Subject: Robot arm for our plasma cutting cells

Hello,

We build cells that cut holes and edges in pressed steel panels. We need a six-axis robot arm with a plasma torch, 800 a year. Some customers later swap the torch for a panel gripper, so the arm must carry 50 kg. Its reach is 2061 mm from the upright axis to the wrist centre, as our cells are laid out. Allowed load moments at the wrist are 216 N m in roll and bend and 147 N m in twist.

The arm must work all round its base with no dead sector. The three main axes should reach 150 degrees a second and the wrist axes 220. We need ±0.2 mm repeatability at the tool flange. After a year in store without power it must still know its position.

It has to fit these things:
- our pedestals: four M20 bolts on 400 x 320 mm and four 16 mm dowels on 230 x 390 mm
- bare floors, where the standing part may cover 900 x 750 mm
- tools to ISO 9409-1-80-6-M8
- our torch, with a 33 mm barrel. It must be insulated from the arm, and must give way and stop the arm if it hits a panel
- our cabinet: 200 V three-phase, 4 kW on average
- air at 5 bar in 8 mm tube, brought up to the elbow. We also tie up the torch lead there.

The hall is dusty and reaches 40 °C. Our hoist lifts 800 kg, and that must include whatever the arm stands on.

We aim at a works cost of 18,000 euros without the cabinet. The maker is a foundry with a machine shop. It can cut and harden gears, but it cannot finish tooth flanks after hardening.

Regards,
Cell Engineering

# The design

**1. What 50 kg at 2061 mm asks of each joint**

The upright axis stands 145 mm behind the shoulder. The lower arm is 870 mm long. The forearm runs 1025 mm forward and 210 mm above the elbow, so reach is 145 + 870 + √(210² + 1025²) = 2061 mm.

Stretched out level, with its centre at the flange, 175 mm beyond the wrist centre, the payload alone loads the shoulder with 50 × 9.81 × 2.091 = 1026 N m. With the arm's own weight I estimate 2980 N m, and 1050 N m at the elbow. "Motor gives" below is motor torque × gearing × 0.85.

| Axis | Must hold, N m | Motor gives | Reducer rated |
|---|---|---|---|
| Turn | no weight | 2366 | 1960 |
| Shoulder | 2980 | 3114 | 3130 |
| Elbow | 1050 | 1183 | 1225 |
| Roll, bend | 216 | 315 | 280 |
| Twist | 147 | 226 | 150 |

Peaks are 2.5 times the usable rating, so the shoulder can put 7775 N m into the floor. Across the 320 mm bolt spacing that is 7775 / (2 × 0.32) = 12 kN a bolt, and up to 16 kN on one bolt when the arm pulls along a diagonal.

**2. Bought cycloidal reducers as the joints**

Each reducer has its own main bearings and carries the next link directly. Separate bearings would need two more precise bores at every joint. The reducers also come last in each drive, which divides the play of our unfinished gears. On the turn axis, 0.12 mm of play at 112 mm radius, divided by 35, is 0.07 mm at the flange.

**3. A turn axis with an open middle**

A motor on the axis would be simplest, but it would push the cables outside, where they would wrap round the base. So the 4.4 kW motor stands beside the axis. Its 40-tooth pinion drives a 112-tooth gear on a hollow reducer. A tube of 62 mm bore passes the 42 mm harness.

A fixed stop would cost a sector. Here a dog under the head pushes a swinging lever against the wall of its pocket, so the axis has its full ±180 degrees and stops at ±183.

**4. Shoulder and elbow driven straight**

Both motors lie on their axes, with no belt or first gear pair. The alternative at the shoulder is the elbow's 1.8 kW motor with a spring balancer. That motor gives 11.5 × 129 × 0.85 = 1260 N m, so the spring would have to hold 1720 N m, on both sides of upright, over 225 degrees of swing. The second 4.4 kW motor is simpler and is the same as the turn motor.

With software limits alone, a control fault could swing the forearm and its load past their range onto someone teaching the arm. So the elbow has a fixed stop 3 degrees beyond each end of its range: a lug cast on the elbow casing meets one side or the other of a block cast on the lower arm, about 129 mm from the axis. At the motor's peak torque that is 2957 / 0.129 = 23 kN, and about 75 MPa at the root of the lug (23 kN x 93 mm on 28,900 mm³). A full-speed stop hits harder, and is to be tested before the arm is released.

**5. Wrist motors behind the elbow**

Two motors at the wrist would save the long shafts. They weigh 4.5 kg each and would add 9 × 9.81 × 1.03 = 91 N m at the elbow, where at most 130 N m is spare. They would also sit near the plasma, with cables through the roll axis. So three equal 1 kW motors sit behind the elbow, and no motor cable passes the last three axes.

All three use the same 35 and 57 teeth, module 1.5, 69 mm between centres. Below 60 mm the 90 mm motor flanges would overlap.

**6. Two shafts in a hollow forearm**

The forearm is A356 aluminium, 100 mm outside and 80 mm inside. A metre of that tube weighs 7.6 kg, against 20 kg in iron. Stress under payload and wrist moment is about 8 MPa (483 N m on 58,000 mm³), so strength does not call for iron.

Bend runs through a 35 x 3 mm tube and twist through a 22 x 2 mm tube inside it. The twist shaft turns at 3060 rpm and would whirl near 4600 rpm on its 866 mm span. A 16 mm tube would whirl near 3250 rpm, too close.

Mitre gears turn the corners at the wrist. They are bought hardened; the spur gears are ours. The bend reducer carries the wrist on the right and a 6808 bearing steadies it on the left.

**7. Iron from base to elbow**

Base, hold ring, turning head and gear cover are cast iron, for cost. The lower arm and the elbow casing are ductile iron, because the stops cast on them must bend before they snap. The turning head carries the shoulder's stops too, so it must also become ductile iron or be shown to hold a full-speed stop. At the elbow the weight of iron uses up shoulder torque, which stays open until the links are weighed. The lower arm is a box with 13 mm walls. Its two 74 mm windows support the core and let the sand out.

**8. The torch**

A bought pneumatic collision sensor sits on an adapter on the flange and switches the stop circuit. The torch hangs from a 30 mm phenolic rod in a phenolic block, which insulates it.

**9. Cables, air and position memory**

Twelve motor leads and one air tube rise through the turn axis, clamped below and above so that they twist between the clamps. Nine continue up the outside of the lower arm under two guards and loop round the elbow. Bunched at 40 °C, the largest cores carry an estimated 44 A against 40 A rated, so the heat in the bundle has to be worked out before release. A post above the elbow takes the torch lead.

Every motor has a brake and an absolute encoder. A 5 Ah pack feeds the encoders 0.2 mA, which lasts 25,000 hours. A second socket keeps them fed while the pack is changed.

**Making 800 a year**

- Eight castings: sand moulds, with 3 mm of stock on most machined faces. Four are iron, two are ductile iron, and the hollow shapes need cores, so die casting is out.
- Spur gears: turned, hobbed, case-hardened, ground in the bore. Each tooth is thinned by 0.06 mm because the flanks stay as hardened.
- Long shafts: drawn tube with welded ends, seats ground after welding.
- Plates and brackets: laser-cut, bent on the brake where needed, with no press tools.
- Gaskets and rubber grips: steel-rule dies.
- Bought: motors, reducers, mitre gears, bearings, seals, connectors, sensor, torch.

**Assembly and service**

1. Fit hold ring, cable tube, turn reducer, centre gear and stop lever to the base. The reducer's screws go in from below, so this comes before the base goes on the floor plate.
2. Bolt the base down, lower the head on, then fit the turn motor.
3. Fit the shoulder reducer and motor, the lower arm, then the elbow unit.
4. Build forearm and wrist on a bench. Tighten the wrist's ring screws only after it has found its place on the left bearing.
5. Join the forearm to the casing, then fit the wrist motors.
6. Fit harness, guards and connector plate, fill with grease, add the torch and set the zeros.

Grease ports and the battery hatch are reached from outside.

**Check against the brief**

- Reach 2061 mm: met.
- Payload 50 kg: to be tested. On the estimated weights the shoulder has 4% spare with the load's centre at the flange. At the full 216 N m wrist moment that centre lies 265 mm further out, which adds 130 N m and leaves shoulder and elbow almost nothing. If the links prove heavier, both need a larger motor and reducer.
- Wrist moments: met for holding still. Twist has only 150 N m for 147, so speeding up such a load draws on its peak torque, which is to be tested.
- Speeds: 178 to 180 degrees a second on the main axes, 250 and more at the wrist. Motors stay below 4000 and 6000 rpm. Speed under full load is to be tested. There the shoulder needs about 11 kW from a 4.4 kW motor, so first its torque at that speed must be worked out.
- No dead sector: met, ±180 degrees. The dog's strength in a full-speed stop is to be tested.
- ±0.2 mm: to be tested.
- A year without power: met by calculation, 2.9 years.
- Pedestal, tool flange, torch and air tube sizes: met (M20 on 400 x 320 mm, 16 mm dowels on 230 x 390 mm, six M8 on 80 mm, 33 mm barrel, 8 mm tube).
- Floor space: met, 767 x 624 mm of 900 x 750 mm.
- Mass: about 650 kg with floor plate and torch. Adding up the links gives some 40 kg more, still below 800 kg. To be weighed. A pedestal lifted along in place of the plate may weigh some 200 kg; the buyer has to give its weight.
- Insulation, give-way and stop: provided, to be tested.
- 200 V: met, all six motors are wound for it.
- 4 kW average: to be tested. A full-speed lift at full load takes about 11 kW for a moment (2980 N m × 3.1 rad/s / 0.85). The average over a work cycle is still to be calculated, and the cabinet's peak to be asked.
- Dust and 40 °C: to be tested.
- Cost: not costed, so 18,000 euros is not shown; it needs quotes. Sand castings, iron, repeated motors and equal gear pairs serve it.

Weak spots still open: unfinished flanks will be noisier, and the wrist has software limits only. It needs fixed stops, or safety-rated limits in the cabinet if the buyer confirms them. The shoulder's zero pointer ends 28 mm short of its dot, so it is only a coarse sight until a longer one is drawn.

design.py (build123d, millimetres) builds the pieces and their assembly, and ends with product, the parts list, where each made piece names the folder of its shop programs. Its other words: bodies: what moves as one, the first standing still; joins: how the copies of a body hold; joints: a tree, each at 0 in the pose drawn; stops: copies that meet at the end of a range; couples: gears, screws, belts and cables; followers: pushed along until they touch; cables: drawn only; order: each copy with the way it comes from, and how far; show: about six seconds of the product at work; stands: false if it is held, hung or bolted down; mounted: what a wall, door or bench holds; yearly: how many are made in a year; spec: the ratings, loads, sizes and flows of such a product; drives: what moves each axis; tools: tool points with their payload; tolerances: datums, sizes and fits that matter, by piece. Part 1 of 4:

FILE: design.py
"""Six-axis robot arm, 50 kg payload, 2061 mm reach, with a plasma torch, on its floor plate.

Each link is drawn in its own frame: x forward, y to the robot's left, z up, with the lower arm upright and the forearm level.
The axes are S (turn), L (shoulder), U (elbow), R (roll), B (bend) and T (twist).
"""
import math
from bisect import bisect
from collections import namedtuple
from functools import cache
from itertools import accumulate

from build123d import *


# ---------------------------------------------------------------- axes
SHOULDER_X, SHOULDER_Z = 145, 540
LOWER_ARM, ELBOW_RISE, FOREARM, WRIST = 870, 210, 1025, 175
POSE = dict(S=40, L=-0.5, U=24.8, R=-23.5, B=46, T=7)
RANGE = dict(S=(-180, 180), L=(-90, 135), U=(-206, 80), R=(-360, 360), B=(-125, 125), T=(-360, 360))
PLATE_T = 25

ON_BASE = Pos(0, 0, PLATE_T) * Rot(0, 0, 180)
ON_HEAD = ON_BASE * Rot(0, 0, POSE["S"])
ON_ARM = ON_HEAD * Pos(SHOULDER_X, 0, SHOULDER_Z) * Rot(0, POSE["L"], 0)
ON_CASING = ON_ARM * Pos(0, 0, LOWER_ARM) * Rot(0, POSE["U"], 0)
ON_BARREL = ON_CASING * Pos(0, 0, ELBOW_RISE)
ON_FOREARM = ON_BARREL * Rot(POSE["R"], 0, 0)
ON_WRIST = ON_FOREARM * Pos(FOREARM, 0, 0) * Rot(0, POSE["B"], 0)
ON_FLANGE = ON_WRIST * Pos(WRIST, 0, 0) * Rot(POSE["T"], 0, 0)

# ---------------------------------------------------------------- ways of drawing
# A face is named by the way it looks ("+Z", "-Y") and its level. Places on it are (x, y) for Z, (x, z) for Y and (y, z) for X.
CENTRE = (0, 0)
DRAFT = 2
PITCH = {3: 0.5, 4: 0.7, 5: 0.8, 6: 1, 8: 1.25, 10: 1.5, 12: 1.75, 16: 2, 20: 2.5}
CLEAR = {3: 3.4, 4: 4.5, 5: 5.5, 6: 6.6, 8: 9, 10: 11, 12: 13.5, 16: 17.5, 20: 22}

# Holes of one size in one face. kind: drill, tap or ream; sink: a counterbore (across, deep); spot: a spot face (across, height cleared above the face).
Holes = namedtuple("Holes", "way level spots d depth kind through sink spot pitch", defaults=("drill", True, None, None, None))
# A round machined face or recess: its floor lies at level, and it is cleared for height above it. inner: the opening that is there already.
Seat = namedtuple("Seat", "way level centre d height inner lead", defaults=(0, 0))
# The groove of an O-ring of this bore in a flat face; the cord is squeezed by a fifth.
Groove = namedtuple("Groove", "way level bore centre", defaults=(CENTRE,))
CORD, GROOVE, GROOVE_W = 2, 1.6, 3
# The groove of a snap ring in a bore, from level up.
Recess = namedtuple("Recess", "way level centre d width")


def point(way, level, at=CENTRE):
    u, v = at
    return Vector({"X": (level, u, v), "Y": (u, level, v), "Z": (u, v, level)}[way[-1]])


def sign(way):
    return -1 if way[0] == "-" else 1


def toward(way):
    return point(way, sign(way))


def face_at(way, level, at=CENTRE, turn=0):
    """The place of a part whose own z points that way."""
    return Plane(point(way, level, at), x_dir=point(way, 0, polar(1, turn)), z_dir=toward(way)).location


def polar(r, angle, centre=CENTRE):
    return (centre[0] + r * math.cos(math.radians(angle)), centre[1] + r * math.sin(math.radians(angle)))


def circle_of(d, count, start=0, centre=CENTRE):
    return [polar(d / 2, start + k * 360 / count, centre) for k in range(count)]


def corners_of(width, height, centre=CENTRE):
    return [(centre[0] + a * width / 2, centre[1] + b * height / 2) for a, b in ((1, 1), (-1, 1), (-1, -1), (1, -1))]


def oblong(u0, u1, v0, v1, r=0):
    return [(u0, v0, r), (u1, v0, r), (u1, v1, r), (u0, v1, r)]


def square_of(side, r, turn=0, centre=CENTRE):
    return [(*p, r) for p in circle_of(side * math.sqrt(2), 4, 45 + turn, centre)]


def both_sides(half):
    return [*half, *((p[0], -p[1], *p[2:]) for p in half[::-1])]


def outline(corners, way="Z", level=0):
    """A flat face through corners (u, v) or (u, v, radius)."""
    at = [point(way, level, c[:2]) for c in corners]
    stops = []
    for k, c in enumerate(corners):
        a, b = (at[k - 1] - at[k]).normalized(), (at[(k + 1) % len(at)] - at[k]).normalized()
        r, half = c[2] if len(c) > 2 else 0, math.radians(a.get_angle(b)) / 2
        stops.append([at[k] + a * (r / math.tan(half)), at[k] + (a + b).normalized() * (r / math.sin(half) - r), at[k] + b * (r / math.tan(half))] if r else [at[k]])
    edges = []
    for here, there in zip(stops, stops[1:] + stops[:1]):
        if len(here) == 3:
            edges.append(Edge.make_three_point_arc(*here))
        if (here[-1] - there[0]).length > 1e-6:
            edges.append(Edge.make_line(here[-1], there[0]))
    return Face(Wire(edges))


def inset(corners, by):
    """The same outline, drawn in all round."""
    at = [Vector(*c[:2]) for c in corners]
    hand = math.copysign(1, sum(a.cross(b).Z for a, b in zip(at, at[1:] + at[:1])))
    out = []
    for k, c in enumerate(corners):
        a, b = (at[k] - at[k - 1]).normalized(), (at[(k + 1) % len(at)] - at[k]).normalized()
        p = at[k] + Vector(-a.Y - b.Y, a.X + b.X) * (hand * by / (1 + a.dot(b)))
        out.append((p.X, p.Y, max(c[2] - by * hand * math.copysign(1, a.cross(b).Z), 0.5) if len(c) > 2 and c[2] else 0))
    return out


def slab(corners, way, start, end, draft=0, edge=0):
    """An outline drawn out from one level to another, narrowing by its draft, with the far edge rounded."""
    with BuildPart() as p:
        if draft:
            loft([outline(corners, way, start), outline(inset(corners, abs(end - start) * math.tan(math.radians(draft))), way, end)], ruled=True)
        else:
            extrude(outline(corners, way, start), abs(end - start), dir=point(way, end - start).normalized())
        if edge:
            fillet(p.edges().group_by(Axis((0, 0, 0), point(way, end - start)))[-1], edge)
    return p.part


def turned(profile, way="Z", centre=CENTRE):
    """A profile of (radius, level) or (radius, level, corner radius), turned about an axis."""
    across = {"X": "Z", "Y": "Z", "Z": "Y"}[way[-1]]
    corners = [((h, centre[0] + r) if way[-1] == "X" else (centre[0] + r, h)) + tuple(rest) for r, h, *rest in profile]
    with BuildPart() as p:
        revolve(outline(corners, across, centre[1]), Axis(point(way, 0, centre), point(way, 1)))
    return p.part


def rod(d, way, start, end, centre=CENTRE, bore=0):
    return turned([(bore / 2, start), (d / 2, start), (d / 2, end), (bore / 2, end)], way, centre)


def tapped(way, level, spots, d, depth, through=False, **more):
    return Holes(way, level, spots, d, depth, "tap", through, **more)


def clear_for(way, level, spots, screw, depth, **more):
    return Holes(way, level, spots, CLEAR[screw], depth, **more)


def blind(way, level, spots, d, depth):
    return Holes(way, level, spots, d, depth, through=False)


def notch(r, floor, start, width):
    """A groove in a turned profile."""
    return [(r, start), (floor, start), (floor, start + width), (r, start + width)]


def tap_drill(h):
    return round(h.d - (h.pitch or PITCH[h.d]) + 0.01, 1)


def drilled_depth(h):
    """How deep the drill's full diameter goes."""
    return h.depth + (0 if h.through or h.kind == "drill" else 3 * (h.pitch or PITCH[h.d]) if h.kind == "tap" else 2)


def cutters(features):
    """What holes, seats and grooves take away."""
    out = []
    for f in features:
        if isinstance(f, Groove):
            out.append(rod(f.bore + CORD + GROOVE_W, f.way, f.level, f.level - sign(f.way) * GROOVE, f.centre, f.bore + CORD - GROOVE_W))
            continue
        if isinstance(f, Recess):
            out.append(rod(f.d, f.way, f.level, f.level + sign(f.way) * f.width, f.centre))
            continue
        if isinstance(f, Seat):
            r = f.d / 2
            mouth = [(r, f.height - f.lead), (r + f.lead, f.height)] if f.lead else [(r, f.height)]
            out.append(turned([(0, 0), (r, 0), *mouth, (0, f.height)]).moved(face_at(f.way, f.level, f.centre)))
            continue
        r, top = f.d / 2, f.spot[1] if f.spot else 0
        profile = [(0, top)] + ([(f.spot[0] / 2, top), (f.spot[0] / 2, 0)] if f.spot else [])
        profile += [(f.sink[0] / 2, 0), (f.sink[0] / 2, -f.sink[1]), (r, -f.sink[1])] if f.sink else [(r, 0)]
        profile.append((r, -f.depth))
        core = {"drill": r, "tap": f.kind == "tap" and tap_drill(f) / 2, "ream": r - (0.1 if f.d <= 13 else 0.25)}[f.kind]
        if not f.through and f.kind != "drill":
            profile += [(core, -f.depth), (core, -drilled_depth(f))]
        profile.append((0, -drilled_depth(f) - (0 if f.through else core / math.tan(math.radians(59)))))
        one = turned(profile)
        out += [one.moved(face_at(f.way, f.level, s)) for s in f.spots]
    return out


def cut(*solids):
    add(list(solids), mode=Mode.SUBTRACT)


def machine(*features):
    for f in features:
        cut(*cutters([f]))


def threads_of(*features):
    return [{"male": False, "d": h.d, "pitch": h.pitch or PITCH[h.d], "from": list(point(h.way, h.level - sign(h.way) * (h.sink[1] if h.sink else 0), s)), "to": list(point(h.way, h.level - sign(h.way) * h.depth, s))}
            for h in features if isinstance(h, Holes) and h.kind == "tap" for s in h.spots]


def seats_of(frame, *features, lift=0):
    """Where the heads of the screws in these holes bear."""
    return [frame * face_at(h.way, h.level + sign(h.way) * (lift - (h.sink[1] if h.sink else 0)), s) for h in features for s in h.spots]


def blend(builder, solid, r):
    """Adds a boss or rib to a casting, with a fillet along the line where they meet."""
    before = builder.part
    add(solid)
    skins = [Shell(s.faces()) for s in (before, solid)]
    fillet([e for e in new_edges(before, solid, combined=builder.part) if all(s.distance_to(e @ 0.5) < 1e-3 for s in skins)], r)


def section(x, y0, y1, z0, z1, n, mid, slope):
    """The outline across X at x: y0 to y1 wide at height mid, z0 to z1 high. n: 2 an ellipse, 6 nearly square. Both halves lean in from mid by slope."""
    y, half, edges = (y0 + y1) / 2, (y1 - y0) / 2, []
    for high in (z1 - mid, z0 - mid):
        lean = slope * abs(high)
        turns = [k * math.pi / 400 for k in range(401)]
        rise = [abs(math.sin(t)) ** (2 / n) if 0 < k < 400 else 0 for k, t in enumerate(turns)]
        fine = [Vector(x, y + (half - lean * r) * math.copysign(abs(math.cos(t)) ** (2 / n), math.cos(t)), mid + high * r) for t, r in zip(turns, rise)]
        run = [0, *accumulate((b - a).length for a, b in zip(fine, fine[1:]))]
        spots = [(bisect(run, s := run[-1] * k / 12) - 1, s) for k in range(1, 12)]
        points = [fine[0], *(fine[i] + (fine[i + 1] - fine[i]) * ((s - run[i]) / (run[i + 1] - run[i])) for i, s in spots), fine[-1]]
        ways = [Vector(0, -lean, way * high).normalized() * (run[-1] / 12) for way in (1, -1)]
        edges.append(Edge.make_spline(points, ways, parameters=list(range(13)), scale=False))
    return Wire(edges)


def even(rows, count):
    """Rows at even steps, on curves that pass through the given ones and never overshoot them."""
    steps = [math.hypot(b[0] - a[0], max(abs(v - u) for u, v in zip(a[1:5], b[1:5]))) for a, b in zip(rows, rows[1:])]
    rates = [[(v - u) / h for u, v in zip(a, b)] for a, b, h in zip(rows, rows[1:], steps)]
    slopes = [rates[0], *([2 * p * q / (p + q) if p * q > 0 else 0 for p, q in zip(a, b)] for a, b in zip(rates, rates[1:])), rates[-1]]
    out = []
    for i in range(count):
        s, k = i * sum(steps) / (count - 1), 0
        while k < len(steps) - 1 and s > steps[k]:
            s, k = s - steps[k], k + 1
        t, h = s / steps[k], steps[k]
        out.append([(1 + 2 * t) * (1 - t) ** 2 * a + t * (1 - t) ** 2 * h * p + t * t * (3 - 2 * t) * b + t * t * (t - 1) * h * q for a, b, p, q in zip(rows[k], rows[k + 1], slopes[k], slopes[k + 1])])
    return out


def body(rows, at=Plane.XY, count=20):
    """A smooth solid along X through rows (x, y0, y1, z0, z1, n, mid)."""
    return Solid.make_loft([at * section(*r, math.tan(math.radians(DRAFT))) for r in even(rows, count)])


# ---------------------------------------------------------------- motors (AC servo motors with standard faces)
Key = namedtuple("Key", "width height sunk hub")  # sunk and hub: the depths in shaft and hub
KEYS = {14: Key(5, 5, 3, 2.3), 19: Key(6, 6, 3.5, 2.8), 24: Key(8, 7, 4, 3.3), 35: Key(10, 8, 5, 3.3)}  # DIN 6885-1, by shaft
LOW_KEY = Key(6, 4, 2.5, 1.8)  # DIN 6885-3, for the hollow bend shaft
Motor = namedtuple("Motor", "side pilot circle screw flange barrel stack brake cap cap_d shaft shaft_l key rotor_d rotor_l end_screw ring")
BIG = Motor(180, 114.3, 200, 12, 18, 172, 128, 190, 226, 78, 35, 79, KEYS[35], 104, 88, 8, 120)
MID = Motor(130, 110, 145, 8, 12, 126, 88, 122, 146, 74, 24, 55, KEYS[24], 78, 62, 6, 116)
SMALL = Motor(90, 80, 100, 6, 9, 88, 96, 138, 168, 62, 19, 40, KEYS[19], 46, 66, 6, 82)
PILOT_H = 3


def motor_holes(m, turn=0, centre=CENTRE):
    return circle_of(m.circle, 4, 45 + turn, centre)


# ---------------------------------------------------------------- gearing
S_MODULE, S_PINION, S_WHEEL = 2, 40, 112
W_MODULE, W_PINION, W_WHEEL, T_TEETH = 1.5, 35, 57, 30
# At full speed the motors of S, L and U stay under 4000 rpm, and the twist shaft at two thirds of its whirling speed.
RATIO = dict(S=35, L=129, U=121, R=71, B=71, T=51)
BACKLASH = 0.06
S_MOTOR_AT, S_MOTOR_TURN = polar(S_MODULE * (S_PINION + S_WHEEL) / 2, 135), -22
W_MOTOR_ANGLE = dict(R=90, B=210, T=330)
W_MOTOR_AT = {a: polar(W_MODULE * (W_PINION + W_WHEEL) / 2, t) for a, t in W_MOTOR_ANGLE.items()}
T_STEP = W_MODULE * T_TEETH
STOCK = 3  # cast on every machined face
EDGE_BREAK = 0.4  # off the cut edges that a hand meets
FIT, SLIP, PRESS = 0.04, 0.02, 0.02  # play of a spigot in its bore and of a shaft in its gear, grip of a seat on a bearing or dowel
PLUG, DRAIN = dict(d=10, pitch=1), dict(d=14, pitch=1.5)  # grease ports M10 x 1, and the turn reducer's drain
Ring = namedtuple("Ring", "bore d width")
BEARINGS = {"6901": Ring(12, 24, 6), "6902": Ring(15, 28, 7), "6002": Ring(15, 32, 9), "6807": Ring(35, 47, 7), "6808": Ring(40, 52, 7)}
IDLER_BEARING, TWIST_BEARING, CROSS_BEARING, BEND_BEARING, WRIST_BEARING = BEARINGS.values()
SEALS = {"Tube seal": Ring(70, 85, 8), "Roll seal": Ring(60, 85, 8), "Bend seal": Ring(35, 44, 7), "Twist seal": Ring(18, 26, 4), "Wrist seal": Ring(40, 50, 5)}
TUBE_SEAL, ROLL_SEAL, BEND_SEAL, TWIST_SEAL, WRIST_SEAL = SEALS.values()
Clip = namedtuple("Clip", "groove width edge sold_as")  # its groove, across and wide, and its free edge, across
CLIPS = {"Idler circlip": Clip(11.5, 1.1, 16, "circlip DIN 471 12 x 1"), "Small circlip": Clip(13.4, 1.1, 18, "circlip DIN 471 14 x 1"), "Large circlip": Clip(34, 1.6, 38.6, "circlip without lugs SW 35 x 1.5"),
         "Twist bore circlip": Clip(28.8, 1.3, 25.3, "circlip without lugs SB 28 x 1.2"), "Bend bore circlip": Clip(48.2, 1.6, 43.6, "circlip without lugs SB 47 x 1.5"),
         "Wrist bore circlip": Clip(53.2, 1.6, 48.6, "circlip without lugs SB 52 x 1.5")}
SHIM = 2  # behind each gear of the bend and twist shafts; those of the mitre gears are picked to set the mesh


def port(way, level, spots, depth, above=3):
    return tapped(way, level, spots, depth=depth, through=True, spot=(18, above), **PLUG)


# At zero a pointer stands over a drilled dot (L, R, B, T), two dots are in line (S), or a 6 mm pin passes two holes (U).
ZERO_MARKS = dict(L=("+Y", -38, (39, 244), -90), R=("+Y", 95, (238, 0), 0), B=("-X", -44, (75, 0), 180), T=("+Y", 71, (130, 0), 0))  # face, level, place and turn of the pointers
ZERO_PITCH = 16
ZERO_HOLES = {axis: tapped(way, level, circle_of(ZERO_PITCH, 2, turn + 90, at), 4, 7.5) for axis, (way, level, at, turn) in ZERO_MARKS.items()}


def zero_mark(axis):
    return face_at(*ZERO_MARKS[axis])


def zero_dot(way, level, at):
    return blind(way, level, [at], 3, 2)


# ---------------------------------------------------------------- base
FOOT_T, BASE_H, BASE_BACK = 32, 180, -375
FOOT = both_sides([(208, 78, 40), (231, 114, 25), (231, 192, 30), (196, 225, 30), (112, 225, 30), (84, 209, 40), (-84, 209, 40), (-112, 221, 30), (-192, 221, 30), (-229, 184, 30)])
FOOT_BOLTS = corners_of(400, 320)
HOLD_SPIGOT, HOLD_BOLTS = 240, circle_of(332, 12, 15)
BACK_MID, BOX_FLOOR, BOX_SADDLE = 112, 23, (-256, 0)
SADDLE_SPAN, GRIP_SUNK, CAST_SLOT = 96, 5, (76, 12)  # each rubber grip of the harness stands in a slot under its saddle
BOX_SADDLE_HOLES = tapped("-Z", 0, circle_of(SADDLE_SPAN, 2, 90, BOX_SADDLE), 6, BOX_FLOOR, True)
BACK_SCREWS = [*corners_of(218, 186, (0, BACK_MID)), (109, BACK_MID), (-109, BACK_MID)]
FOOT_HOLES = clear_for("+Z", FOOT_T - 2, FOOT_BOLTS, 20, FOOT_T - 2, spot=(42, 4))
Flat = namedtuple("Flat", "way level corners height")  # a flat that is milled within an outline, for height above its level
BASE_FLATS = [Flat("-Z", 0, oblong(-400, 252, -230, 230), STOCK), Flat("-X", BASE_BACK, oblong(-147, 147, -8, 230), 2 * STOCK)]
# The head's dog swings a lever aside until it lies on the wall of its pocket, so that the stop comes past half a turn either way
STOP_PAST = 3  # degrees from the end of a range to its stop
DOG_R, DOG_D, LEVER_AT, LEVER_Z, LEVER_T, LEVER_HALF, LEVER_L, LEVER_PIN, BOX_TOP = 189, 24, (-290, 0), 213, 15, 18, 110, 16, 224
DOG_END = Vector(*polar(DOG_R, 180 - STOP_PAST)) - Vector(*LEVER_AT)
LEVER_SWING = math.degrees(math.atan2(DOG_END.Y, DOG_END.X) + math.asin((DOG_D / 2 + LEVER_HALF) / DOG_END.length))
POCKET_APEX = polar(LEVER_HALF / math.sin(math.radians(LEVER_SWING)), 180, LEVER_AT)
LEVER_POCKET = Flat("+Z", LEVER_Z, [(*POCKET_APEX, 14), *((*polar(150, side * LEVER_SWING, POCKET_APEX), 9) for side in (-1, 1))], BOX_TOP - LEVER_Z)
LEVER_HOLE = tapped("+Z", LEVER_Z, [LEVER_AT], 12, 13, True)
BASE_CUTS = [
    Seat("+Z", BASE_H, CENTRE, 372, STOCK, 226),
    Seat("+Z", BASE_H - 8, CENTRE, HOLD_SPIGOT, 8, 226, 1),
    tapped("+Z", BASE_H, HOLD_BOLTS, 12, 22),
    FOOT_HOLES,
    Holes("+Z", FOOT_T, corners_of(230, 390), 16, FOOT_T, "ream"),
    tapped("-X", BASE_BACK, BACK_SCREWS, 6, 12),
]


def mill_flat(*flats):
    for f in flats:
        cut(slab(f.corners, f.way, f.level, f.level + sign(f.way) * f.height))


@cache
def base_skin():
    with BuildPart() as rib:
        loft([outline(oblong(170, 227, -15, 15, 5), "Z", 26), outline(oblong(160, 194, -12, 12, 5), "Z", 166)], ruled=True)
        fillet(rib.edges().group_by(Axis.Z)[-1], 4)
    with BuildPart() as p:
        add(turned([(0, 10), (199, 10), (179, BASE_H + STOCK), (0, BASE_H + STOCK)]))
        for angle in (45, 135, 225, 315):
            blend(p, rib.part.rotate(Axis.Z, angle), 5)
        add(slab(oblong(-300, -60, -112, 112, 10), "Z", -STOCK, 170, 1.2, 8))
        add(slab(oblong(BASE_BACK - 2 * STOCK, -211, -128, 128, 6), "Z", -STOCK, BOX_TOP, 1.1, 4))
        blend(p, slab(FOOT, "Z", -STOCK, FOOT_T, 3, 4), 3)
    return p.part


@cache
def base_rooms():
    with BuildPart() as p:
        add(turned([(0, -40), (172, -40), (172, 0), (152, 142, 14), (114, 142, 5), (114, 215), (0, 215)]))
        add(slab(oblong(-98, 98, 24, 134, 16), "X", -90, -250))
        add(slab(oblong(-99, 99, BOX_FLOOR, 200, 20), "X", BASE_BACK - 45, -234, edge=8))
        add(slab([(*c, 2) for c in corners_of(*CAST_SLOT[::-1], BOX_SADDLE)], "Z", BOX_FLOOR + 1, BOX_FLOOR - GRIP_SUNK, DRAFT))
    return [p.part]


def make_base():
    with BuildPart() as p:
        add(base_skin())
        cut(*base_rooms())
        mill_flat(*BASE_FLATS, LEVER_POCKET)
        machine(*BASE_CUTS, BOX_SADDLE_HOLES, LEVER_HOLE)
    return p.part


# ---------------------------------------------------------------- hold ring: it carries the fixed carrier of the turn reducer
HOLD_TOP, HOLD_UNDER, S_CARRIER_Z, S_CARRIER_D, TUBE_SEAT = 211, 175, 207, 230, 72
S_CARRIER_BOLTS = circle_of(184, 12)
HOLD_HOLES = clear_for("+Z", HOLD_TOP, HOLD_BOLTS, 12, HOLD_TOP - BASE_H)
S_CARRIER_HOLES = clear_for("-Z", HOLD_UNDER, S_CARRIER_BOLTS, 16, S_CARRIER_Z - HOLD_UNDER)
Spigot = namedtuple("Spigot", "way level centre d height outer")  # a round register, milled free down to level out to outer
HOLD_REGISTER = Spigot("-Z", BASE_H, CENTRE, HOLD_SPIGOT - FIT, BASE_H - HOLD_UNDER, 372)
HOLD_CUTS = [
    Seat("+Z", HOLD_TOP, CENTRE, 372, STOCK, 215),
    Seat("+Z", S_CARRIER_Z, CENTRE, S_CARRIER_D, HOLD_TOP - S_CARRIER_Z, 64, 1),
    Seat("+Z", HOLD_UNDER - 0.5, CENTRE, TUBE_SEAT, S_CARRIER_Z - HOLD_UNDER + 0.5, 64, 1),
    HOLD_HOLES,
    Seat("-Z", HOLD_UNDER, CENTRE, 270, STOCK, 64),
    S_CARRIER_HOLES,
]
DRAIN_AT, DRAIN_Z, DRAIN_Y = (23, -44), 194, -178  # the old grease leaves under the reducer, between the screws
DRAIN_PORT = tapped("-Y", DRAIN_Y, [(DRAIN_AT[0], DRAIN_Z)], depth=16, **DRAIN)
DRAIN_WAYS = [blind("-Y", DRAIN_Y, DRAIN_PORT.spots, tap_drill(DRAIN_PORT), DRAIN_AT[1] - DRAIN_Y - 2), blind("+Z", S_CARRIER_Z, [DRAIN_AT], 10, S_CARRIER_Z - DRAIN_Z)]
HOLD_DOT = zero_dot("-Y", -178, (0, HOLD_TOP - 4))


def mill_spigot(s):
    top = s.level + sign(s.way) * s.height
    cut(turned([(s.d / 2, s.level), (s.outer / 2, s.level), (s.outer / 2, top), (s.d / 2, top)], s.way, s.centre))


@cache
def hold_ring_skin():
    low, high = HOLD_UNDER - STOCK, HOLD_TOP + STOCK
    return turned([(0, low), (124, low), (128, BASE_H - STOCK, 4), (179, BASE_H - STOCK), (177.5, high), (112, high), (108, S_CARRIER_Z + STOCK, 4), (0, S_CARRIER_Z + STOCK)])


def hold_ring_rooms():
    return [rod(66, "Z", 150, 236)]


def make_hold_ring():
    with BuildPart() as p:
        add(hold_ring_skin())
        cut(*hold_ring_rooms())
        mill_spigot(HOLD_REGISTER)
        machine(*HOLD_CUTS, *DRAIN_WAYS, DRAIN_PORT, HOLD_DOT)
    return p.part


# ---------------------------------------------------------------- turning head
SHOULDER = (SHOULDER_X, SHOULDER_Z)
MAIN_BODY, MAIN_CIRCLE = 270, 294  # spigot and bolt circle of the turn and shoulder reducers
SKIRT_Z, S_FLANGE_TOP, S_CASE_TOP, DECK_Z, DOME_Z, S_MOTOR_Z = 232, 292, 311, 331, 364, 435
SHELF_Z, PILLAR_R = 298, 26
L_SEAT_Y, L_MOTOR_Y, L_MOTOR_TURN, RING_R = -83, 24, -19, 171
S_CASE_BOLTS = [polar(MAIN_CIRCLE / 2, first + 10 * k) for first in (30, 190, 270) for k in range(5)]
L_CASE_BOLTS = circle_of(MAIN_CIRCLE, 16, 11.25)
STOP_HALF, STOP_FROM, STOP_TO, STOP_Y = 58, 224, 268, -38
BUFFER_AT, BUFFER_Z, BUFFER_D, BUFFER_H, BUFFER_STUD = (-94, -56), 450, 40, 25, 20  # the shoulder's rear stop stands on a pillar, which it only presses
BUFFER_FLAT = Flat("+Z", BUFFER_Z, square_of(54, 9, 0, BUFFER_AT), STOCK)
BUFFER_HOLE = tapped("+Z", BUFFER_Z, [BUFFER_AT], 8, BUFFER_STUD + 2)
DOG_HOLE = tapped("-Z", SKIRT_Z, [(DOG_R, 0)], 16, 34, spot=(25, STOCK))
SLING_Y, SLING_SPOTS = (215, -250), [(x, z) for x in (78, -158) for z in (261, 295)]
HEAD_HOLES = clear_for("+Z", DECK_Z, S_CASE_BOLTS, 12, DECK_Z - S_FLANGE_TOP, spot=(20, 34))
SLING_HOLES = [tapped(way, y, SLING_SPOTS, 12, 20, spot=(28, 5)) for way, y in zip(("+Y", "-Y"), SLING_Y)]
HEAD_PORTS = [port("+Z", DOME_Z - 1, [(30, 84)], 15), port("+Z", 710, [(SHOULDER_X - 10, 4)], 16)]
SADDLE_AT, SADDLE_Z = (-66, -212), 296
SADDLE_HOLES = tapped("+Z", SADDLE_Z, circle_of(SADDLE_SPAN, 2, 0, SADDLE_AT), 6, 12)
BRIDGE_AT, BRIDGE_Y, BRIDGE_T = (5, 384), 22, 20  # over the cable tube; its saddle takes the twist of all the leads
BRIDGE_HOLES = tapped("-Y", BRIDGE_Y, circle_of(SADDLE_SPAN, 2, 0, BRIDGE_AT), 6, BRIDGE_T, True)
HEAD_SMALL_HOLES = [blind("+Y", 0, [(SHOULDER_X + u, SHOULDER_Z + v) for u, v in L_CASE_BOLTS[:4] + L_CASE_BOLTS[5:7]], 6, 8), Holes("+Z", 262, [(128, 152), (118, -185)], 10, 25),
                    zero_dot("+Y", -48, (SHOULDER_X + ZERO_MARKS["L"][2][0], 728)), zero_dot("-Y", -187, (0, SKIRT_Z + 7))]
SEAL_Z = 356
HEAD_CUTS = [
    Seat("-Z", S_FLANGE_TOP, CENTRE, 320, 8, 262),
    Seat("-Z", S_CASE_TOP + 2, CENTRE, MAIN_BODY, S_CASE_TOP + 2 - S_FLANGE_TOP, 236, 1),
    Seat("-Z", SEAL_Z, CENTRE, TUBE_SEAL.d, TUBE_SEAL.width, 74, 1),
    Seat("-Y", L_SEAT_Y, SHOULDER, 350, STOCK + 1, 258),
    Seat("-Y", -28, SHOULDER, MAIN_BODY, -28 - L_SEAT_Y, 236, 1),
    tapped("-Y", L_SEAT_Y, [(SHOULDER_X + u, SHOULDER_Z + v) for u, v in L_CASE_BOLTS], 12, 25),
    Seat("+Y", L_MOTOR_Y, SHOULDER, 252, STOCK, 100),
    Seat("+Y", L_MOTOR_Y - 6, SHOULDER, BIG.pilot, 6, 100, 1),
    tapped("+Y", L_MOTOR_Y, motor_holes(BIG, L_MOTOR_TURN, SHOULDER), 12, 22),
    Seat("+Z", S_MOTOR_Z, S_MOTOR_AT, 244, STOCK, 100),
    Seat("+Z", S_MOTOR_Z - 6, S_MOTOR_AT, BIG.pilot, 6, 100, 1),
    tapped("+Z", S_MOTOR_Z, motor_holes(BIG, S_MOTOR_TURN, S_MOTOR_AT), 12, 22),
    SADDLE_HOLES, HEAD_HOLES, *SLING_HOLES, DOG_HOLE,
]
SADDLE_FLAT = Flat("+Z", SADDLE_Z, [(*c, 9) for c in corners_of(124, 32, SADDLE_AT)], 3)
L_GREASE_WAY = Holes("+Z", 710, HEAD_PORTS[1].spots, 9, 122)


def at_stop(angle, across, along):
    """A place on the head, from the lower arm's own frame when it leans by that angle."""
    return polar(across, -angle, polar(along, 90 - angle, SHOULDER))


@cache
def head_skin():
    ahead = RANGE["L"][1] + STOP_PAST
    ring = [(*polar(RING_R / math.cos(math.radians(half)), angle, SHOULDER), RING_R) for angle, half in ((5, 40), (85, 40), (165, 40), (220, 15))]
    down_front = lambda r, far: polar(far, 235, polar(r, -35, SHOULDER))
    with BuildPart() as upright:  # the shoulder ring, whose front runs on as a wing under the motor
        add(slab([*ring, (*polar(24, 325, polar(RING_R, 235, SHOULDER)), 14), (67, 255), down_front(RING_R, 229)], "Y", L_SEAT_Y - STOCK, 100))
        add(slab([(-100, 240), (94, 240), (94, 325, 60), (72, 404, 120), (0, 526, 30), (0, 730), (-100, 730)], "X", -40, 330), mode=Mode.INTERSECT)
        fillet([e for e in upright.edges() if e.center().Y > -1 and min((e @ 0).Y, (e @ 1).Y) > -1 and max((e @ 0).Z, (e @ 1).Z) > 256 and abs((e % 0.5).X) < 0.9999], 4)
        cut(slab([(-60, 230), (*down_front(RING_R - 17, 260), 0), (*polar((RING_R - 17) / math.cos(math.radians(20)), -15, SHOULDER), RING_R - 17), (296, 576), (-60, 576)], "Y", 0, 110))
    with BuildPart() as p:
        add(turned([(0, SKIRT_Z), (187, SKIRT_Z, 4), (185, 309, 16), (163, DECK_Z + 1, 16), (141, DECK_Z + 1, 3), (134, DOME_Z, 14), (0, DOME_Z)]).rotate(Axis.Z, 180))
        add(upright.part)
        blend(p, slab([(92, 208, 6), (-174, 208, 6), (-198, 100, 30), (-198, -110, 30), (-174, -243, 6), (92, -243, 6)], "Z", 250, SHELF_Z, DRAFT, 3), 4)
        cut(slab([(*c, 2) for c in corners_of(*CAST_SLOT, SADDLE_AT)], "Z", SADDLE_Z + STOCK, SADDLE_Z - GRIP_SUNK, DRAFT))
        for x in (78, -158):  # pads for the shipping brackets
            for start, end in ((70, SLING_Y[0] + 2), (-70, SLING_Y[1] - 2)):
                add(slab(oblong(x - 19, x + 19, 243, 312, 5), "Y", start, end, edge=2))
        add(slab([(70, 184, 0), (148, 184, 26), (158, 40, 0), (150, -40, 0), (140, -232, 26), (70, -232, 0)], "Z", 237, 262, DRAFT, 3))
        blend(p, slab(square_of(186, 26, L_MOTOR_TURN, SHOULDER), "Y", -2, L_MOTOR_Y + STOCK, DRAFT), 6)
        add(turned([(0, 620), (17, 620), (17, 711, 3), (0, 711)], "Z", HEAD_PORTS[1].spots[0]))
        for x0, x1 in ((150, 190), (70, 122)):  # lugs of the zero mark
            blend(p, slab(oblong(x0, x1, 670, 738, 10), "Y", -66, -48, edge=2), 4)
        add(slab([(*at_stop(ahead, STOP_HALF, 170), 0), (*at_stop(ahead, STOP_HALF, 250), 4), (176, 250, 0), (150, 250, 0), (170, 350, 0)], "Y", -78, STOP_Y, edge=3))
        add(turned([(0, 335), (PILLAR_R, 335), (PILLAR_R - 3, BUFFER_Z + STOCK), (0, BUFFER_Z + STOCK)], "Z", BUFFER_AT))
        add(turned([(0, SKIRT_Z - 2), (19, SKIRT_Z - 2, 3), (19, 282, 17), (0, 282)], "Z", DOG_HOLE.spots[0]))  # the dog's boss has no blend into the skirt
        add(slab([(*c, 4) for c in corners_of(116, 46, (BRIDGE_AT[0], BRIDGE_AT[1] - 9))], "Y", BRIDGE_Y, BRIDGE_Y + BRIDGE_T, edge=3))
        cut(slab([(*c, 2) for c in corners_of(*CAST_SLOT, BRIDGE_AT)], "Y", BRIDGE_Y - 1, BRIDGE_Y + GRIP_SUNK))
        add(turned([(0, -2), (11, -2), (10, 4, 2), (0, 4)], "Y", polar(112, 74, SHOULDER)))
        with Locations(Pos(SHOULDER_X, 0, SHOULDER_Z) * Rot(0, -L_MOTOR_TURN, 0)):  # the wing keeps a drill from these four, so they are cast
            cut(*[rod(7, "X", 89, 96, (14, z)) for z in (40, 18, -30, -52)])
        add(rod(140, "Z", 290, 420, S_MOTOR_AT))
        for turn in (45, 135):
            add(slab(oblong(-114, 114, -14, 14, 12), "Z", 292, 420).moved(face_at("+Z", 0, S_MOTOR_AT, S_MOTOR_TURN + turn)))
        add(slab(square_of(182, 26, S_MOTOR_TURN, S_MOTOR_AT), "Z", S_MOTOR_Z + STOCK, 412, edge=3))
    return p.part


@cache
def head_rooms():
    with BuildPart() as turn:
        add(turned([(0, 195), (161, 195), (161, S_FLANGE_TOP - STOCK, 3), (132, S_FLANGE_TOP - STOCK), (132, S_CASE_TOP + 4, 3), (119, S_CASE_TOP + 4, 3), (119, 348, 5), (38, 348), (38, DOME_Z + 5), (0, DOME_Z + 5)]))
        add(turned([(0, S_CASE_TOP), (51, S_CASE_TOP, 3), (51, 470), (0, 470)], "Z", S_MOTOR_AT))
    relief = slab([(134, 338, 8), (190, 338, 8), (232, 398, 5), (180, 377, 20), (134, 375, 8)], "Y", -120, -20, edge=4)
    return [turn.part, relief, turned([(0, -120), (132, -120), (132, -25, 6), (52, -25, 4), (52, 60), (0, 60)], "Y", SHOULDER)]


def make_turning_head():
    with BuildPart() as p:
        add(head_skin())
        cut(*head_rooms())
        mill_flat(SADDLE_FLAT, BUFFER_FLAT)
        machine(*HEAD_CUTS, L_GREASE_WAY, *HEAD_PORTS, BUFFER_HOLE, BRIDGE_HOLES, *HEAD_SMALL_HOLES)
    return p.part


# ---------------------------------------------------------------- lower arm
ELBOW = (0, LOWER_ARM)
ARM_PARTING, ARM_WALL = -160, 13
ARM_ROWS = [  # along the arm, half its depth, outer face, inner face
    (0, 152, -208, -112), (90, 132, -216, -106), (170, 108, -222, -93), (250, 93, -226, -89), (340, 84, -232, -97), (430, 77, -246, -120),
    (510, 74, -251, -137), (620, 75, -250, -141), (720, 79, -248, -141), (800, 86, -236, -139), (850, 89, -198, -137), (885, 88, -176, -137)]
ALONG_ARM = Plane((0, 0, 0), x_dir=(0, 0, 1), z_dir=(0, 1, 0))
WINDOW_D, WINDOWS = 74, (328, 613)
HUB_Y, L_FACE_Y, L_OUTPUT_D, L_HEAD_Y = -102, -132, 230, -157
U_FACE_Y, U_OUTPUT_D, U_HEAD_Y = -106, 160, -126
L_OUTPUT_BOLTS, U_OUTPUT_BOLTS = circle_of(184, 12, 15), circle_of(122, 12, 15)
GUARDS = [(-238, 210), (-256, 586)]  # level of the pads, middle of the guard
GUARD_PAD = 65  # from the middle of a guard to each of its pads
GUARD_SCREWS = corners_of(SADDLE_SPAN, 2 * GUARD_PAD)
L_OUTPUT_HOLES = clear_for("-Y", L_HEAD_Y, L_OUTPUT_BOLTS, 16, L_FACE_Y - L_HEAD_Y)
U_OUTPUT_HOLES = clear_for("-Y", U_HEAD_Y, [(u, LOWER_ARM + v) for u, v in U_OUTPUT_BOLTS], 12, U_FACE_Y - U_HEAD_Y)
ARM_PORTS = [tapped("-Y", L_HEAD_Y, [CENTRE], depth=L_FACE_Y - L_HEAD_Y, through=True, **PLUG), tapped("-Y", U_HEAD_Y, [ELBOW], depth=U_FACE_Y - U_HEAD_Y, through=True, **PLUG)]
GUARD_HOLES = [tapped("-Y", y, [(u, z + v) for u, v in GUARD_SCREWS], 6, 10) for y, z in GUARDS]
U_ZERO_PIN = (20, -125)  # from the elbow
# The elbow stops when a lug on its casing meets either side of a block on the lower arm
U_STOP_AT, U_STOP_HALF, U_STOP_Y, U_BLOCK_Y, U_LUG_Y = -77, (360 - RANGE["U"][1] + RANGE["U"][0]) / 4 - STOP_PAST / 2, -119, -110, -128


def elbow_stop(middle, far, start, end, centre=CENTRE):
    """The lug or the block: at the level where they meet, their sides lie on radii from the elbow."""
    corners = [(*polar(r, middle + side * U_STOP_HALF, centre), 4) for r, side in ((90, -1), (far, -1), (far, 1), (90, 1))]
    return slab(inset(corners, -abs(U_STOP_Y - start) * math.tan(math.radians(DRAFT))), "Y", start, end, DRAFT, 2)

ARM_CUTS = [
    Seat("+Y", HUB_Y, CENTRE, 346, 12, 300),
    Seat("+Y", -116, CENTRE, 316, 14, 262),
    Seat("+Y", L_FACE_Y + 4, CENTRE, 276, 12, 216),
    Seat("+Y", L_FACE_Y, CENTRE, L_OUTPUT_D, 4, 0, 1),
    Seat("+Y", HUB_Y, ELBOW, 206, STOCK, 146),
    Seat("+Y", U_FACE_Y, ELBOW, U_OUTPUT_D, 4, 0, 1),
    Seat("-Y", L_HEAD_Y, CENTRE, 214, STOCK + 1),
    Seat("-Y", U_HEAD_Y, ELBOW, 144, STOCK + 1),
    L_OUTPUT_HOLES, U_OUTPUT_HOLES, *ARM_PORTS, *GUARD_HOLES,
    blind("+Y", -140, corners_of(20, 27, (-8, 710)), 4, 7), blind("+Y", U_BLOCK_Y, [(U_ZERO_PIN[0], LOWER_ARM + U_ZERO_PIN[1])], 6, 9),
]
GRIP_ENDS = (-GUARD_PAD, GUARD_PAD)
GRIP_SLOTS = [Flat("-Y", y + GRIP_SUNK, [(*c, 5.5) for c in corners_of(80, 13, (0, z + end))], GRIP_SUNK) for (y, z), end in zip(GUARDS, GRIP_ENDS)]
ARM_FLATS = [Flat("-Y", y, oblong(-80, 80, z + v - 14, z + v + 14), STOCK) for y, z in GUARDS for v in (-GUARD_PAD, GUARD_PAD)] + [Flat("+Y", STOP_Y, oblong(-78, 78, STOP_FROM - 4, STOP_TO + 4), STOCK)] + GRIP_SLOTS


@cache
def lower_arm_skin():
    with BuildPart() as p:
        add(body([(z, -half, half, outer, inner, 6, ARM_PARTING) for z, half, outer, inner in ARM_ROWS], ALONG_ARM))
        add(turned([(0, HUB_Y + STOCK), (165, HUB_Y + STOCK), (167, ARM_PARTING), (165, -182, 10), (148, -184, 4), (144, -213, 8), (0, -213)], "Y"))
        add(turned([(0, HUB_Y + STOCK), (97, HUB_Y + STOCK), (100, ARM_PARTING), (99, -172, 6), (0, -172)], "Y", ELBOW))
        blend(p, slab(oblong(-STOP_HALF - 1, STOP_HALF + 1, STOP_FROM - 1, STOP_TO + 1, 5), "Y", -108, STOP_Y + STOCK, 1.2), 6)
        for end in (-186, -134):  # pads below the elbow
            add(slab(oblong(-103, 103, 753, 793, 4), "Y", ARM_PARTING, end, DRAFT, 2))
        add(slab(oblong(84, 106, 866, 894, 3), "Y", ARM_PARTING, -132, DRAFT, 2))
        add(elbow_stop(U_STOP_AT, 143, -150, U_BLOCK_Y, ELBOW))
        add(turned([(0, -125), (14, -125), (12.5, -87, 4), (0, -87)], "Y", (66, 185)))
        add(turned([(0, -170), (10, -170), (8.5, -209, 3), (0, -209)], "Y", (145, 17)))
        for y, z in GUARDS:
            for v in (-GUARD_PAD, GUARD_PAD):
                add(slab(oblong(-61, 61, z + v - 13, z + v + 13, 10), "Y", -205, y - STOCK, 3))
        cut(turned([(0, L_FACE_Y + STOCK), (110, L_FACE_Y + STOCK), (112, -125), (133, -125, 2), (135, -113), (153, -113, 2), (156, -85), (0, -85)], "Y"))
        cut(turned([(0, U_FACE_Y + STOCK), (75, U_FACE_Y + STOCK), (78, -95), (0, -95)], "Y", ELBOW))
    return p.part


@cache
def lower_arm_rooms():
    w = ARM_WALL
    with BuildPart() as p:
        add(body([(z, w - half, half - w, outer + w, inner - w, 5, (outer + inner) / 2) for z, half, outer, inner in [*ARM_ROWS[2:9], (765, 82, -243, -140)]], ALONG_ARM, 12))
        for z in WINDOWS:
            add(rod(WINDOW_D, "Y", -280, -70, (0, z)))
    return [p.part, turned([(0, -250), (118, -250), (114, L_HEAD_Y - STOCK, 6), (0, L_HEAD_Y - STOCK)], "Y"), turned([(0, -260), (82, -260), (77, U_HEAD_Y - STOCK, 4), (0, U_HEAD_Y - STOCK)], "Y", ELBOW)]


def make_lower_arm():
    with BuildPart() as p:
        add(lower_arm_skin())
        cut(*lower_arm_rooms())
        mill_flat(*ARM_FLATS)
        machine(*ARM_CUTS, ZERO_HOLES["L"])
    return p.part


# ---------------------------------------------------------------- elbow casing and its gear cover
BARREL = (0, ELBOW_RISE)
U_SEAT_Y, U_MOTOR_Y, U_SPIGOT, U_MOTOR_TURN = -56, 95, 170, 20
W_MOTOR_X, COVER_X, COVER_T, COVER_SPIGOT, R_SEAT_X, R_BODY = 62, 172, 14, 212, 253, 144
U_CASE_BOLTS, COVER_BOLTS, R_CASE_BOLTS = circle_of(205, 16, 11.25), circle_of(238, 8, 22.5), circle_of(160, 18)
POST_Z, POST_SCREWS = 397, [(x, y) for x in (130, 100) for y in (58, -58)]
SIDE_Y, SIDE_SCREWS = 134, [(88, 254), (92, 150)]


def raised(spots):
    return [(u, ELBOW_RISE + v) for u, v in spots]


CASING_PORTS = [port("+Z", ELBOW_RISE + 128, [(154, 0)], 26, 5), port("-Y", -128, [(120, ELBOW_RISE)], 26, 5), port("-X", -95, [(44, 0)], 16, 5)]
CASING_FLATS = [Flat("+Z", POST_Z, oblong(80, 152, -98, 98), STOCK), Flat("+Y", SIDE_Y, oblong(70, 130, 123, 320), STOCK),
                *[Flat("-X", W_MOTOR_X, square_of(SMALL.side + 4, 14, 0, at), STOCK) for at in raised(W_MOTOR_AT.values())]]
COVER_RING = Groove("+X", COVER_X, 218, BARREL)
EAR_HOLE = Holes("+X", 76, [(140, 103)], 6.6, 12)
WEB_SLANT = math.degrees(math.atan(2 / 3))
CASING_SMALL_HOLES = [*((Rot(0, angle, 0), blind("+X", 99, [(y, 0)], 5, 7)) for angle, y in ((27, -12), (43, -12), (55, -3))), (Rot(0, WEB_SLANT, 0), blind("+X", 90, [(-8, 98), (-8, 66)], 5, 7))]
CASING_CUTS = [
    Seat("-Y", U_SEAT_Y, CENTRE, 230, U_SEAT_Y - U_LUG_Y + 3, 160),  # it also clears the inside of the stop lug
    Seat("-Y", -18, CENTRE, U_SPIGOT, -18 - U_SEAT_Y, 158, 1),
    tapped("-Y", U_SEAT_Y, U_CASE_BOLTS, 8, 15),
    Holes("-Y", -25, [U_ZERO_PIN], 6, 19),
    Seat("+Y", U_MOTOR_Y, CENTRE, 176, STOCK, 100),
    Seat("+Y", U_MOTOR_Y - 6, CENTRE, MID.pilot, 6, 100, 1),
    tapped("+Y", U_MOTOR_Y, motor_holes(MID, U_MOTOR_TURN), 8, 15),
    tapped("+Y", SIDE_Y, SIDE_SCREWS, 6, 12),
    Seat("+X", COVER_X, BARREL, 274, STOCK, 204),
    Seat("+X", COVER_X - 7, BARREL, COVER_SPIGOT, 7, 204, 1),
    COVER_RING, tapped("+X", COVER_X, raised(COVER_BOLTS), 8, 18),
    *[Seat("-X", W_MOTOR_X + 5, at, SMALL.pilot, 5, 62, 1) for at in raised(W_MOTOR_AT.values())],
    tapped("-X", W_MOTOR_X, [s for at in raised(W_MOTOR_AT.values()) for s in motor_holes(SMALL, 0, at)], 6, 13),
    tapped("+Z", POST_Z, POST_SCREWS, 8, 16),
]


@cache
def casing_skin():
    with BuildPart() as web:
        add(slab([(166, 190, 0), (166, 88, 30), (70, -56, 0), (0, 0, 0), (20, 70, 0), (70, 70, 0), (70, 190, 0)], "Y", -26, 80))
        fillet([e for e in web.edges().group_by(Axis.Y)[-1] + web.edges().group_by(Axis.Y)[0] if e.center().X > 100 and e.center().Z < 180], 14)
    with BuildPart() as p:
        add(turned([(0, W_MOTOR_X + 4), (128, W_MOTOR_X + 4, 4), (131, COVER_X + STOCK), (0, COVER_X + STOCK)], "X", BARREL))
        for y in (58, -58):
            blend(p, slab(oblong(85, 147, y - 19, y + 19, 6), "Z", 300, POST_Z + STOCK, 1.5), 6)
        blend(p, slab(oblong(76, 124, 240, 298, 6), "Y", 70, SIDE_Y + STOCK, DRAFT), 3)
        blend(p, slab(oblong(78, 122, 134, 166, 6), "Y", 84, SIDE_Y + STOCK, DRAFT), 4)
        add(turned([(0, U_SEAT_Y - STOCK), (113, U_SEAT_Y - STOCK), (112, -30, 4), (99, -30, 3), (96, U_MOTOR_Y - 4, 6), (86, U_MOTOR_Y - 3), (85, U_MOTOR_Y + STOCK), (0, U_MOTOR_Y + STOCK)], "Y"))
        add(web.part)
        add(elbow_stop(U_STOP_AT + 180 + sum(RANGE["U"]) / 2, 150, -10, U_LUG_Y))
        for at in raised(W_MOTOR_AT.values()):
            add(slab(square_of(SMALL.side, 13, 0, at), "X", 84, W_MOTOR_X - STOCK))
        add(slab([(50, 78, 0), (152, 90, 12), (152, 118, 12), (50, 124, 0)], "X", EAR_HOLE.level - EAR_HOLE.depth, EAR_HOLE.level))  # ear for a cable tie
        add(slab([(46, -80, 0), (48, -142, 6), (8, -158, 6), (-14, -88, 0)], "Y", -25, -6, DRAFT, 2))  # lugs of the zero mark
        add(slab([(-24, -85, 0), (-36, -140, 6), (-72, -128, 6), (-58, -70, 0)], "Y", -25, -6, DRAFT, 2))
    return p.part


@cache
def casing_rooms():
    with BuildPart() as gears:
        add(turned([(0, 82), (103, 82, 2), (103, 205), (0, 205)], "X", BARREL))
        for at in raised(W_MOTOR_AT.values()):
            add(rod(62, "X", 30, 90, at))
    return [gears.part, turned([(0, -95), (81, -95), (81, 72, 8), (51, 72, 3), (51, 128), (0, 128)], "Y")]


def make_elbow_casing():
    with BuildPart() as p:
        add(casing_skin())
        cut(*casing_rooms())
        mill_flat(*CASING_FLATS)
        machine(*CASING_CUTS, *CASING_PORTS, EAR_HOLE)
        for slant, holes in CASING_SMALL_HOLES:
            with Locations(slant):
                machine(holes)
    return p.part


COVER_HOLES = clear_for("+X", COVER_X + COVER_T, COVER_BOLTS, 8, COVER_T, spot=(16, 6))
COVER_REGISTER = Spigot("-X", COVER_X, CENTRE, COVER_SPIGOT - FIT, 5, 276)
COVER_FLAT = Flat("+Y", ZERO_HOLES["R"].level, oblong(226, 262, -28, 28, 9), STOCK + 1)

COVER_CUTS = [
    Seat("-X", COVER_X - 5, CENTRE, 232, STOCK, 170),
    Seat("+X", R_SEAT_X, CENTRE, 190, STOCK, 136),
    Seat("+X", 190, CENTRE, R_BODY, R_SEAT_X - 190, 136, 1),
    tapped("+X", R_SEAT_X, R_CASE_BOLTS, 6, 15),
    COVER_HOLES,
    tapped("-X", COVER_X, circle_of(238, 2, 45), 8, 17, True),  # to jack the cover off
]


@cache
def gear_cover_skin():
    back, rim, front = COVER_X - 5 - STOCK, COVER_X - STOCK, R_SEAT_X + STOCK
    with BuildPart() as p:
        add(turned([(0, back), (109, back), (112, rim, 4), (133, rim), (132, 187, 4), (96, 189, 9), (89, front), (0, front)], "X").rotate(Axis.X, 180))
        add(slab(oblong(80, COVER_FLAT.level + STOCK + 1, -17, 17, 4), "X", 186, 250, 1.2, 2))
        add(slab(oblong(78, 101, -34, 34, 8), "X", 186, 204, 10, 4))
    return p.part


def gear_cover_rooms():
    return [turned([(0, 140), (88, 140), (88, 172, 6), (69, 196, 6), (69, 280), (0, 280)], "X")]


def make_gear_cover():
    with BuildPart() as p:
        add(gear_cover_skin())
        cut(*gear_cover_rooms())
        mill_spigot(COVER_REGISTER)
        mill_flat(COVER_FLAT)
        machine(*COVER_CUTS, ZERO_HOLES["R"])
    return p.part


# ---------------------------------------------------------------- forearm
WRIST_AT = (FOREARM, 0)
ROOT_X, R_FACE_X, R_OUTPUT_D, SCALLOP_X = 308, 312, 146, 380
ROOT_BOLTS = [polar(63, 45 + 90 * k + 14 * j) for k in range(4) for j in (-1, 0, 1)]
FOREARM_ROWS = [  # along, half height, right face, left face, fullness
    (480, 50, -50, 50, 2), (700, 50, -50, 50, 2), (850, 50, -50, 50, 2), (900, 46, -52, 49, 2.3), (940, 43, -55, 41, 3.2), (980, 44, -55, 44, 5), (1015, 45, -55, 45, 5), (1048, 45, -55, 45, 5), (1073, 35, -55, 43, 5)]
ALONG_FOREARM = Plane((0, 0, 0), x_dir=(1, 0, 0), z_dir=(0, 1, 0))
PAD_X, PAD_Z, ROOT_PAD_X, ROOT_PAD_Z = (598, 808), 57, 362, 82
B_SEAT_Y, B_FLANGE_Y, B_SPIGOT, NOSE_X, BOX_Y, BOX_Z = -60, -35, 110, FOREARM + 45, 47, 45
B_RING_Y, B_RING_PILOT, WRIST_BEARING_Y = -72, 120, BOX_Y - WRIST_SEAL.width
B_BOLT_R, B_BOLT_STEP = 69, 17.5
B_CASE_BOLTS = [polar(B_BOLT_R, B_BOLT_STEP * (k - 7.5)) for k in range(16)]  # they hold the bend ring; the reducer is screwed to that from the open side, between them
B_UNIT_BOLTS = [polar(B_BOLT_R, angle) for angle in (180, *(B_BOLT_STEP * k for k in range(-8, 9)))]
NOSE_AT, NOSE_PITCH, NOSE_D = (2, 0), (54, 48), 52
NOSE_SCREWS = corners_of(*NOSE_PITCH, NOSE_AT)
BEVEL_BACK, MITRE_BACK = 56, 31  # mounting distances of the bend and twist mitre gears
BEND_BEARING_X, SEAL_BEHIND, ROLL_SEAL_X = FOREARM - BEVEL_BACK - SHIM, 3, 332  # the bearing that locates the bend shaft, the gap from it to its seal, and the roll reducer's seal
B_CASE_HOLES = clear_for("+Y", B_FLANGE_Y, [(FOREARM + u, v) for u, v in B_CASE_BOLTS], 6, B_FLANGE_Y - B_SEAT_Y, sink=(11, 6.5))
FOREARM_PORTS = [port("+Z", BOX_Z, [(FOREARM - 13, -12), (FOREARM + 2, 15)], 24, 5), port("+Z", 77, [(R_FACE_X + 10, 0)], 37)]  # two into the mitre gears, one beyond the roll reducer
FOREARM_FLATS = [*[Flat("+Z", PAD_Z, oblong(x - 20, x + 20, -58, 58), STOCK) for x in PAD_X], Flat("+Z", ROOT_PAD_Z, oblong(ROOT_PAD_X - 25, ROOT_PAD_X + 25, -44, 44), STOCK),
                 Flat("+X", NOSE_X, oblong(-33, 52, -46, 46, 10), STOCK)]
BEND_SEATS = [  # for the bend shaft's bearing, seal and circlip
    Seat("+X", BEND_BEARING_X - BEND_BEARING.width, CENTRE, BEND_BEARING.d - PRESS, 12, 38, 1),
    Seat("+X", BEND_BEARING_X - BEND_BEARING.width - SEAL_BEHIND - BEND_SEAL.width, CENTRE, BEND_SEAL.d, SEAL_BEHIND + BEND_SEAL.width, 38, 0.5),
    Recess("+X", BEND_BEARING_X, CENTRE, *CLIPS["Bend bore circlip"][:2]),
]
FOREARM_CUTS = [
    Seat("-Y", B_SEAT_Y, WRIST_AT, 174, STOCK, 70),
    Seat("-Y", B_SEAT_Y + 3, WRIST_AT, B_RING_PILOT, 3, 70, 0.5),
    Seat("-Y", B_SEAT_Y + 14, WRIST_AT, B_SPIGOT, 11, 70, 1),
    Seat("-Y", WRIST_BEARING_Y, WRIST_AT, WRIST_BEARING.d - PRESS, 12, 43, 1),  # bored with the reducer's seat, in one set-up
    Recess("-Y", WRIST_BEARING_Y - WRIST_BEARING.width, WRIST_AT, *CLIPS["Wrist bore circlip"][:2]),
    Seat("+Y", BOX_Y, WRIST_AT, 102, STOCK, 43),
    Seat("+Y", WRIST_BEARING_Y - 1, WRIST_AT, WRIST_SEAL.d, WRIST_SEAL.width + 1, 43, 0.5),
    blind("+Y", B_FLANGE_Y, [polar(B_BOLT_R, 5 * B_BOLT_STEP, WRIST_AT)], 5, 8),
    tapped("+Y", 44, [(944, 8), (944, -8)], 4, 7),
    zero_dot("+Y", 44, (FOREARM + ZERO_HOLES["B"].level - 4, 0)),
    B_CASE_HOLES,
    Seat("-X", ROOT_X, CENTRE, 170, STOCK, 76),
    Seat("-X", R_FACE_X, CENTRE, R_OUTPUT_D, R_FACE_X - ROOT_X, 76, 1),
    Seat("-X", ROLL_SEAL_X + ROLL_SEAL.width, CENTRE, ROLL_SEAL.d, ROLL_SEAL_X + ROLL_SEAL.width - R_FACE_X, 76, 1),
    *BEND_SEATS,
    tapped("+X", NOSE_X, NOSE_SCREWS, 4, 9),
    tapped("+Z", PAD_Z, [(x, y) for x in PAD_X for y in (25, -25)], 6, 10),
    tapped("+Z", ROOT_PAD_Z, [*corners_of(26, 26, (ROOT_PAD_X, 0)), (ROOT_PAD_X, 0)], 5, 10),
]
ROOT_HOLES = clear_for("+X", SCALLOP_X, ROOT_BOLTS, 8, SCALLOP_X - R_FACE_X)
ROOT_PIN_HOLE = blind("+X", SCALLOP_X, [polar(73, 52)], 4, 8)
SCALLOP_FLATS = [Flat(way, sign(way) * 54, oblong(SCALLOP_X, SCALLOP_X + 13, -27, 27, 6), 27) for way in ("+Y", "+Z", "-Y", "-Z")]  # turned by 45 degrees, under the screw heads


@cache
def forearm_skin():
    scallop = slab([(52, -23, 9), (52, 23, 9), (85, 60, 0), (85, -60, 0)], "X", 530, SCALLOP_X + 1, edge=2)
    with BuildPart() as p:
        add(turned([(0, ROOT_X - STOCK), (79, ROOT_X - STOCK), (79, 384, 40), (60, 442, 200), (46, 545), (0, 545)], "X"))
        cut(*[scallop.rotate(Axis.X, 45 + 90 * k) for k in range(4)])
        add(body([(x, -half, half, right, left, n, 0) for x, half, right, left, n in FOREARM_ROWS], ALONG_FOREARM, 34))
        for x in PAD_X:
            loft([outline(oblong(x - half, x + half, -wide, wide, r), "Z", z) for z, half, wide, r in ((22, 52, 42, 16), (38, 27, 39, 9), (50, 15, 37, 5), (PAD_Z + STOCK, 11, 36, 4))])
        add(slab(oblong(ROOT_PAD_X - 22, ROOT_PAD_X + 22, -23, 23, 6), "Z", 66, ROOT_PAD_Z + STOCK, 6))
        add(slab(oblong(FOREARM - 58, FOREARM - 21, -14, 30, 8), "Z", 36, BOX_Z + 1, 10, 1))
        for spot in FOREARM_PORTS[0].spots:
            add(turned([(0, 38), (14, 38), (12, BOX_Z + STOCK, 2), (0, BOX_Z + STOCK)], "Z", spot))
        add(slab(oblong(934, 954, -16, 16, 5), "Y", 36, 44, 10, 1))
        add(turned([(0, 36), (34, 36), (33, BOX_Y + STOCK), (0, BOX_Y + STOCK)], "Y", WRIST_AT))
        add(turned([(0, B_SEAT_Y - STOCK), (80, B_SEAT_Y - STOCK), (80.5, B_FLANGE_Y, 2), (0, B_FLANGE_Y)], "Y", WRIST_AT))
    return p.part


@cache
def forearm_rooms():
    with BuildPart() as p:
        add(turned([(0, 265), (40, 265), (40, 860, 50), (30, 925, 20), (30, 945, 5), (20, 945), (20, BEND_BEARING_X + 5), (35, BEND_BEARING_X + 5, 4), (35, FOREARM - 31), (32.5, FOREARM - 27),
                    (32.5, FOREARM + 10), (NOSE_D / 2, FOREARM + 18), (NOSE_D / 2, NOSE_X + 40), (0, NOSE_X + 40)], "X"))
        add(turned([(0, -95), (36, -95), (36, WRIST_BEARING_Y - 12, 7), (22.5, WRIST_BEARING_Y - 12), (22.5, 75), (0, 75)], "Y", WRIST_AT))
    return [p.part]


def make_forearm():
    with BuildPart() as p:
        add(forearm_skin())
        cut(*forearm_rooms())
        mill_flat(*FOREARM_FLATS)
        with Locations(Rot(45, 0, 0)):
            mill_flat(*SCALLOP_FLATS)
        machine(*FOREARM_CUTS, ROOT_HOLES, ROOT_PIN_HOLE, *FOREARM_PORTS)
    return p.part


# ---------------------------------------------------------------- wrist body
RING_Y, RING_FRONT, RING_D, CASE_Y, CASE_FLOOR, CASE_TOP = -99, -73, 192, 49, 57, 84
T_SEAT_X, T_SPIGOT, CARTRIDGE_D = 138, 100, WRIST_BEARING.bore
CROSS = [CENTRE, (2 * T_STEP, 0)]
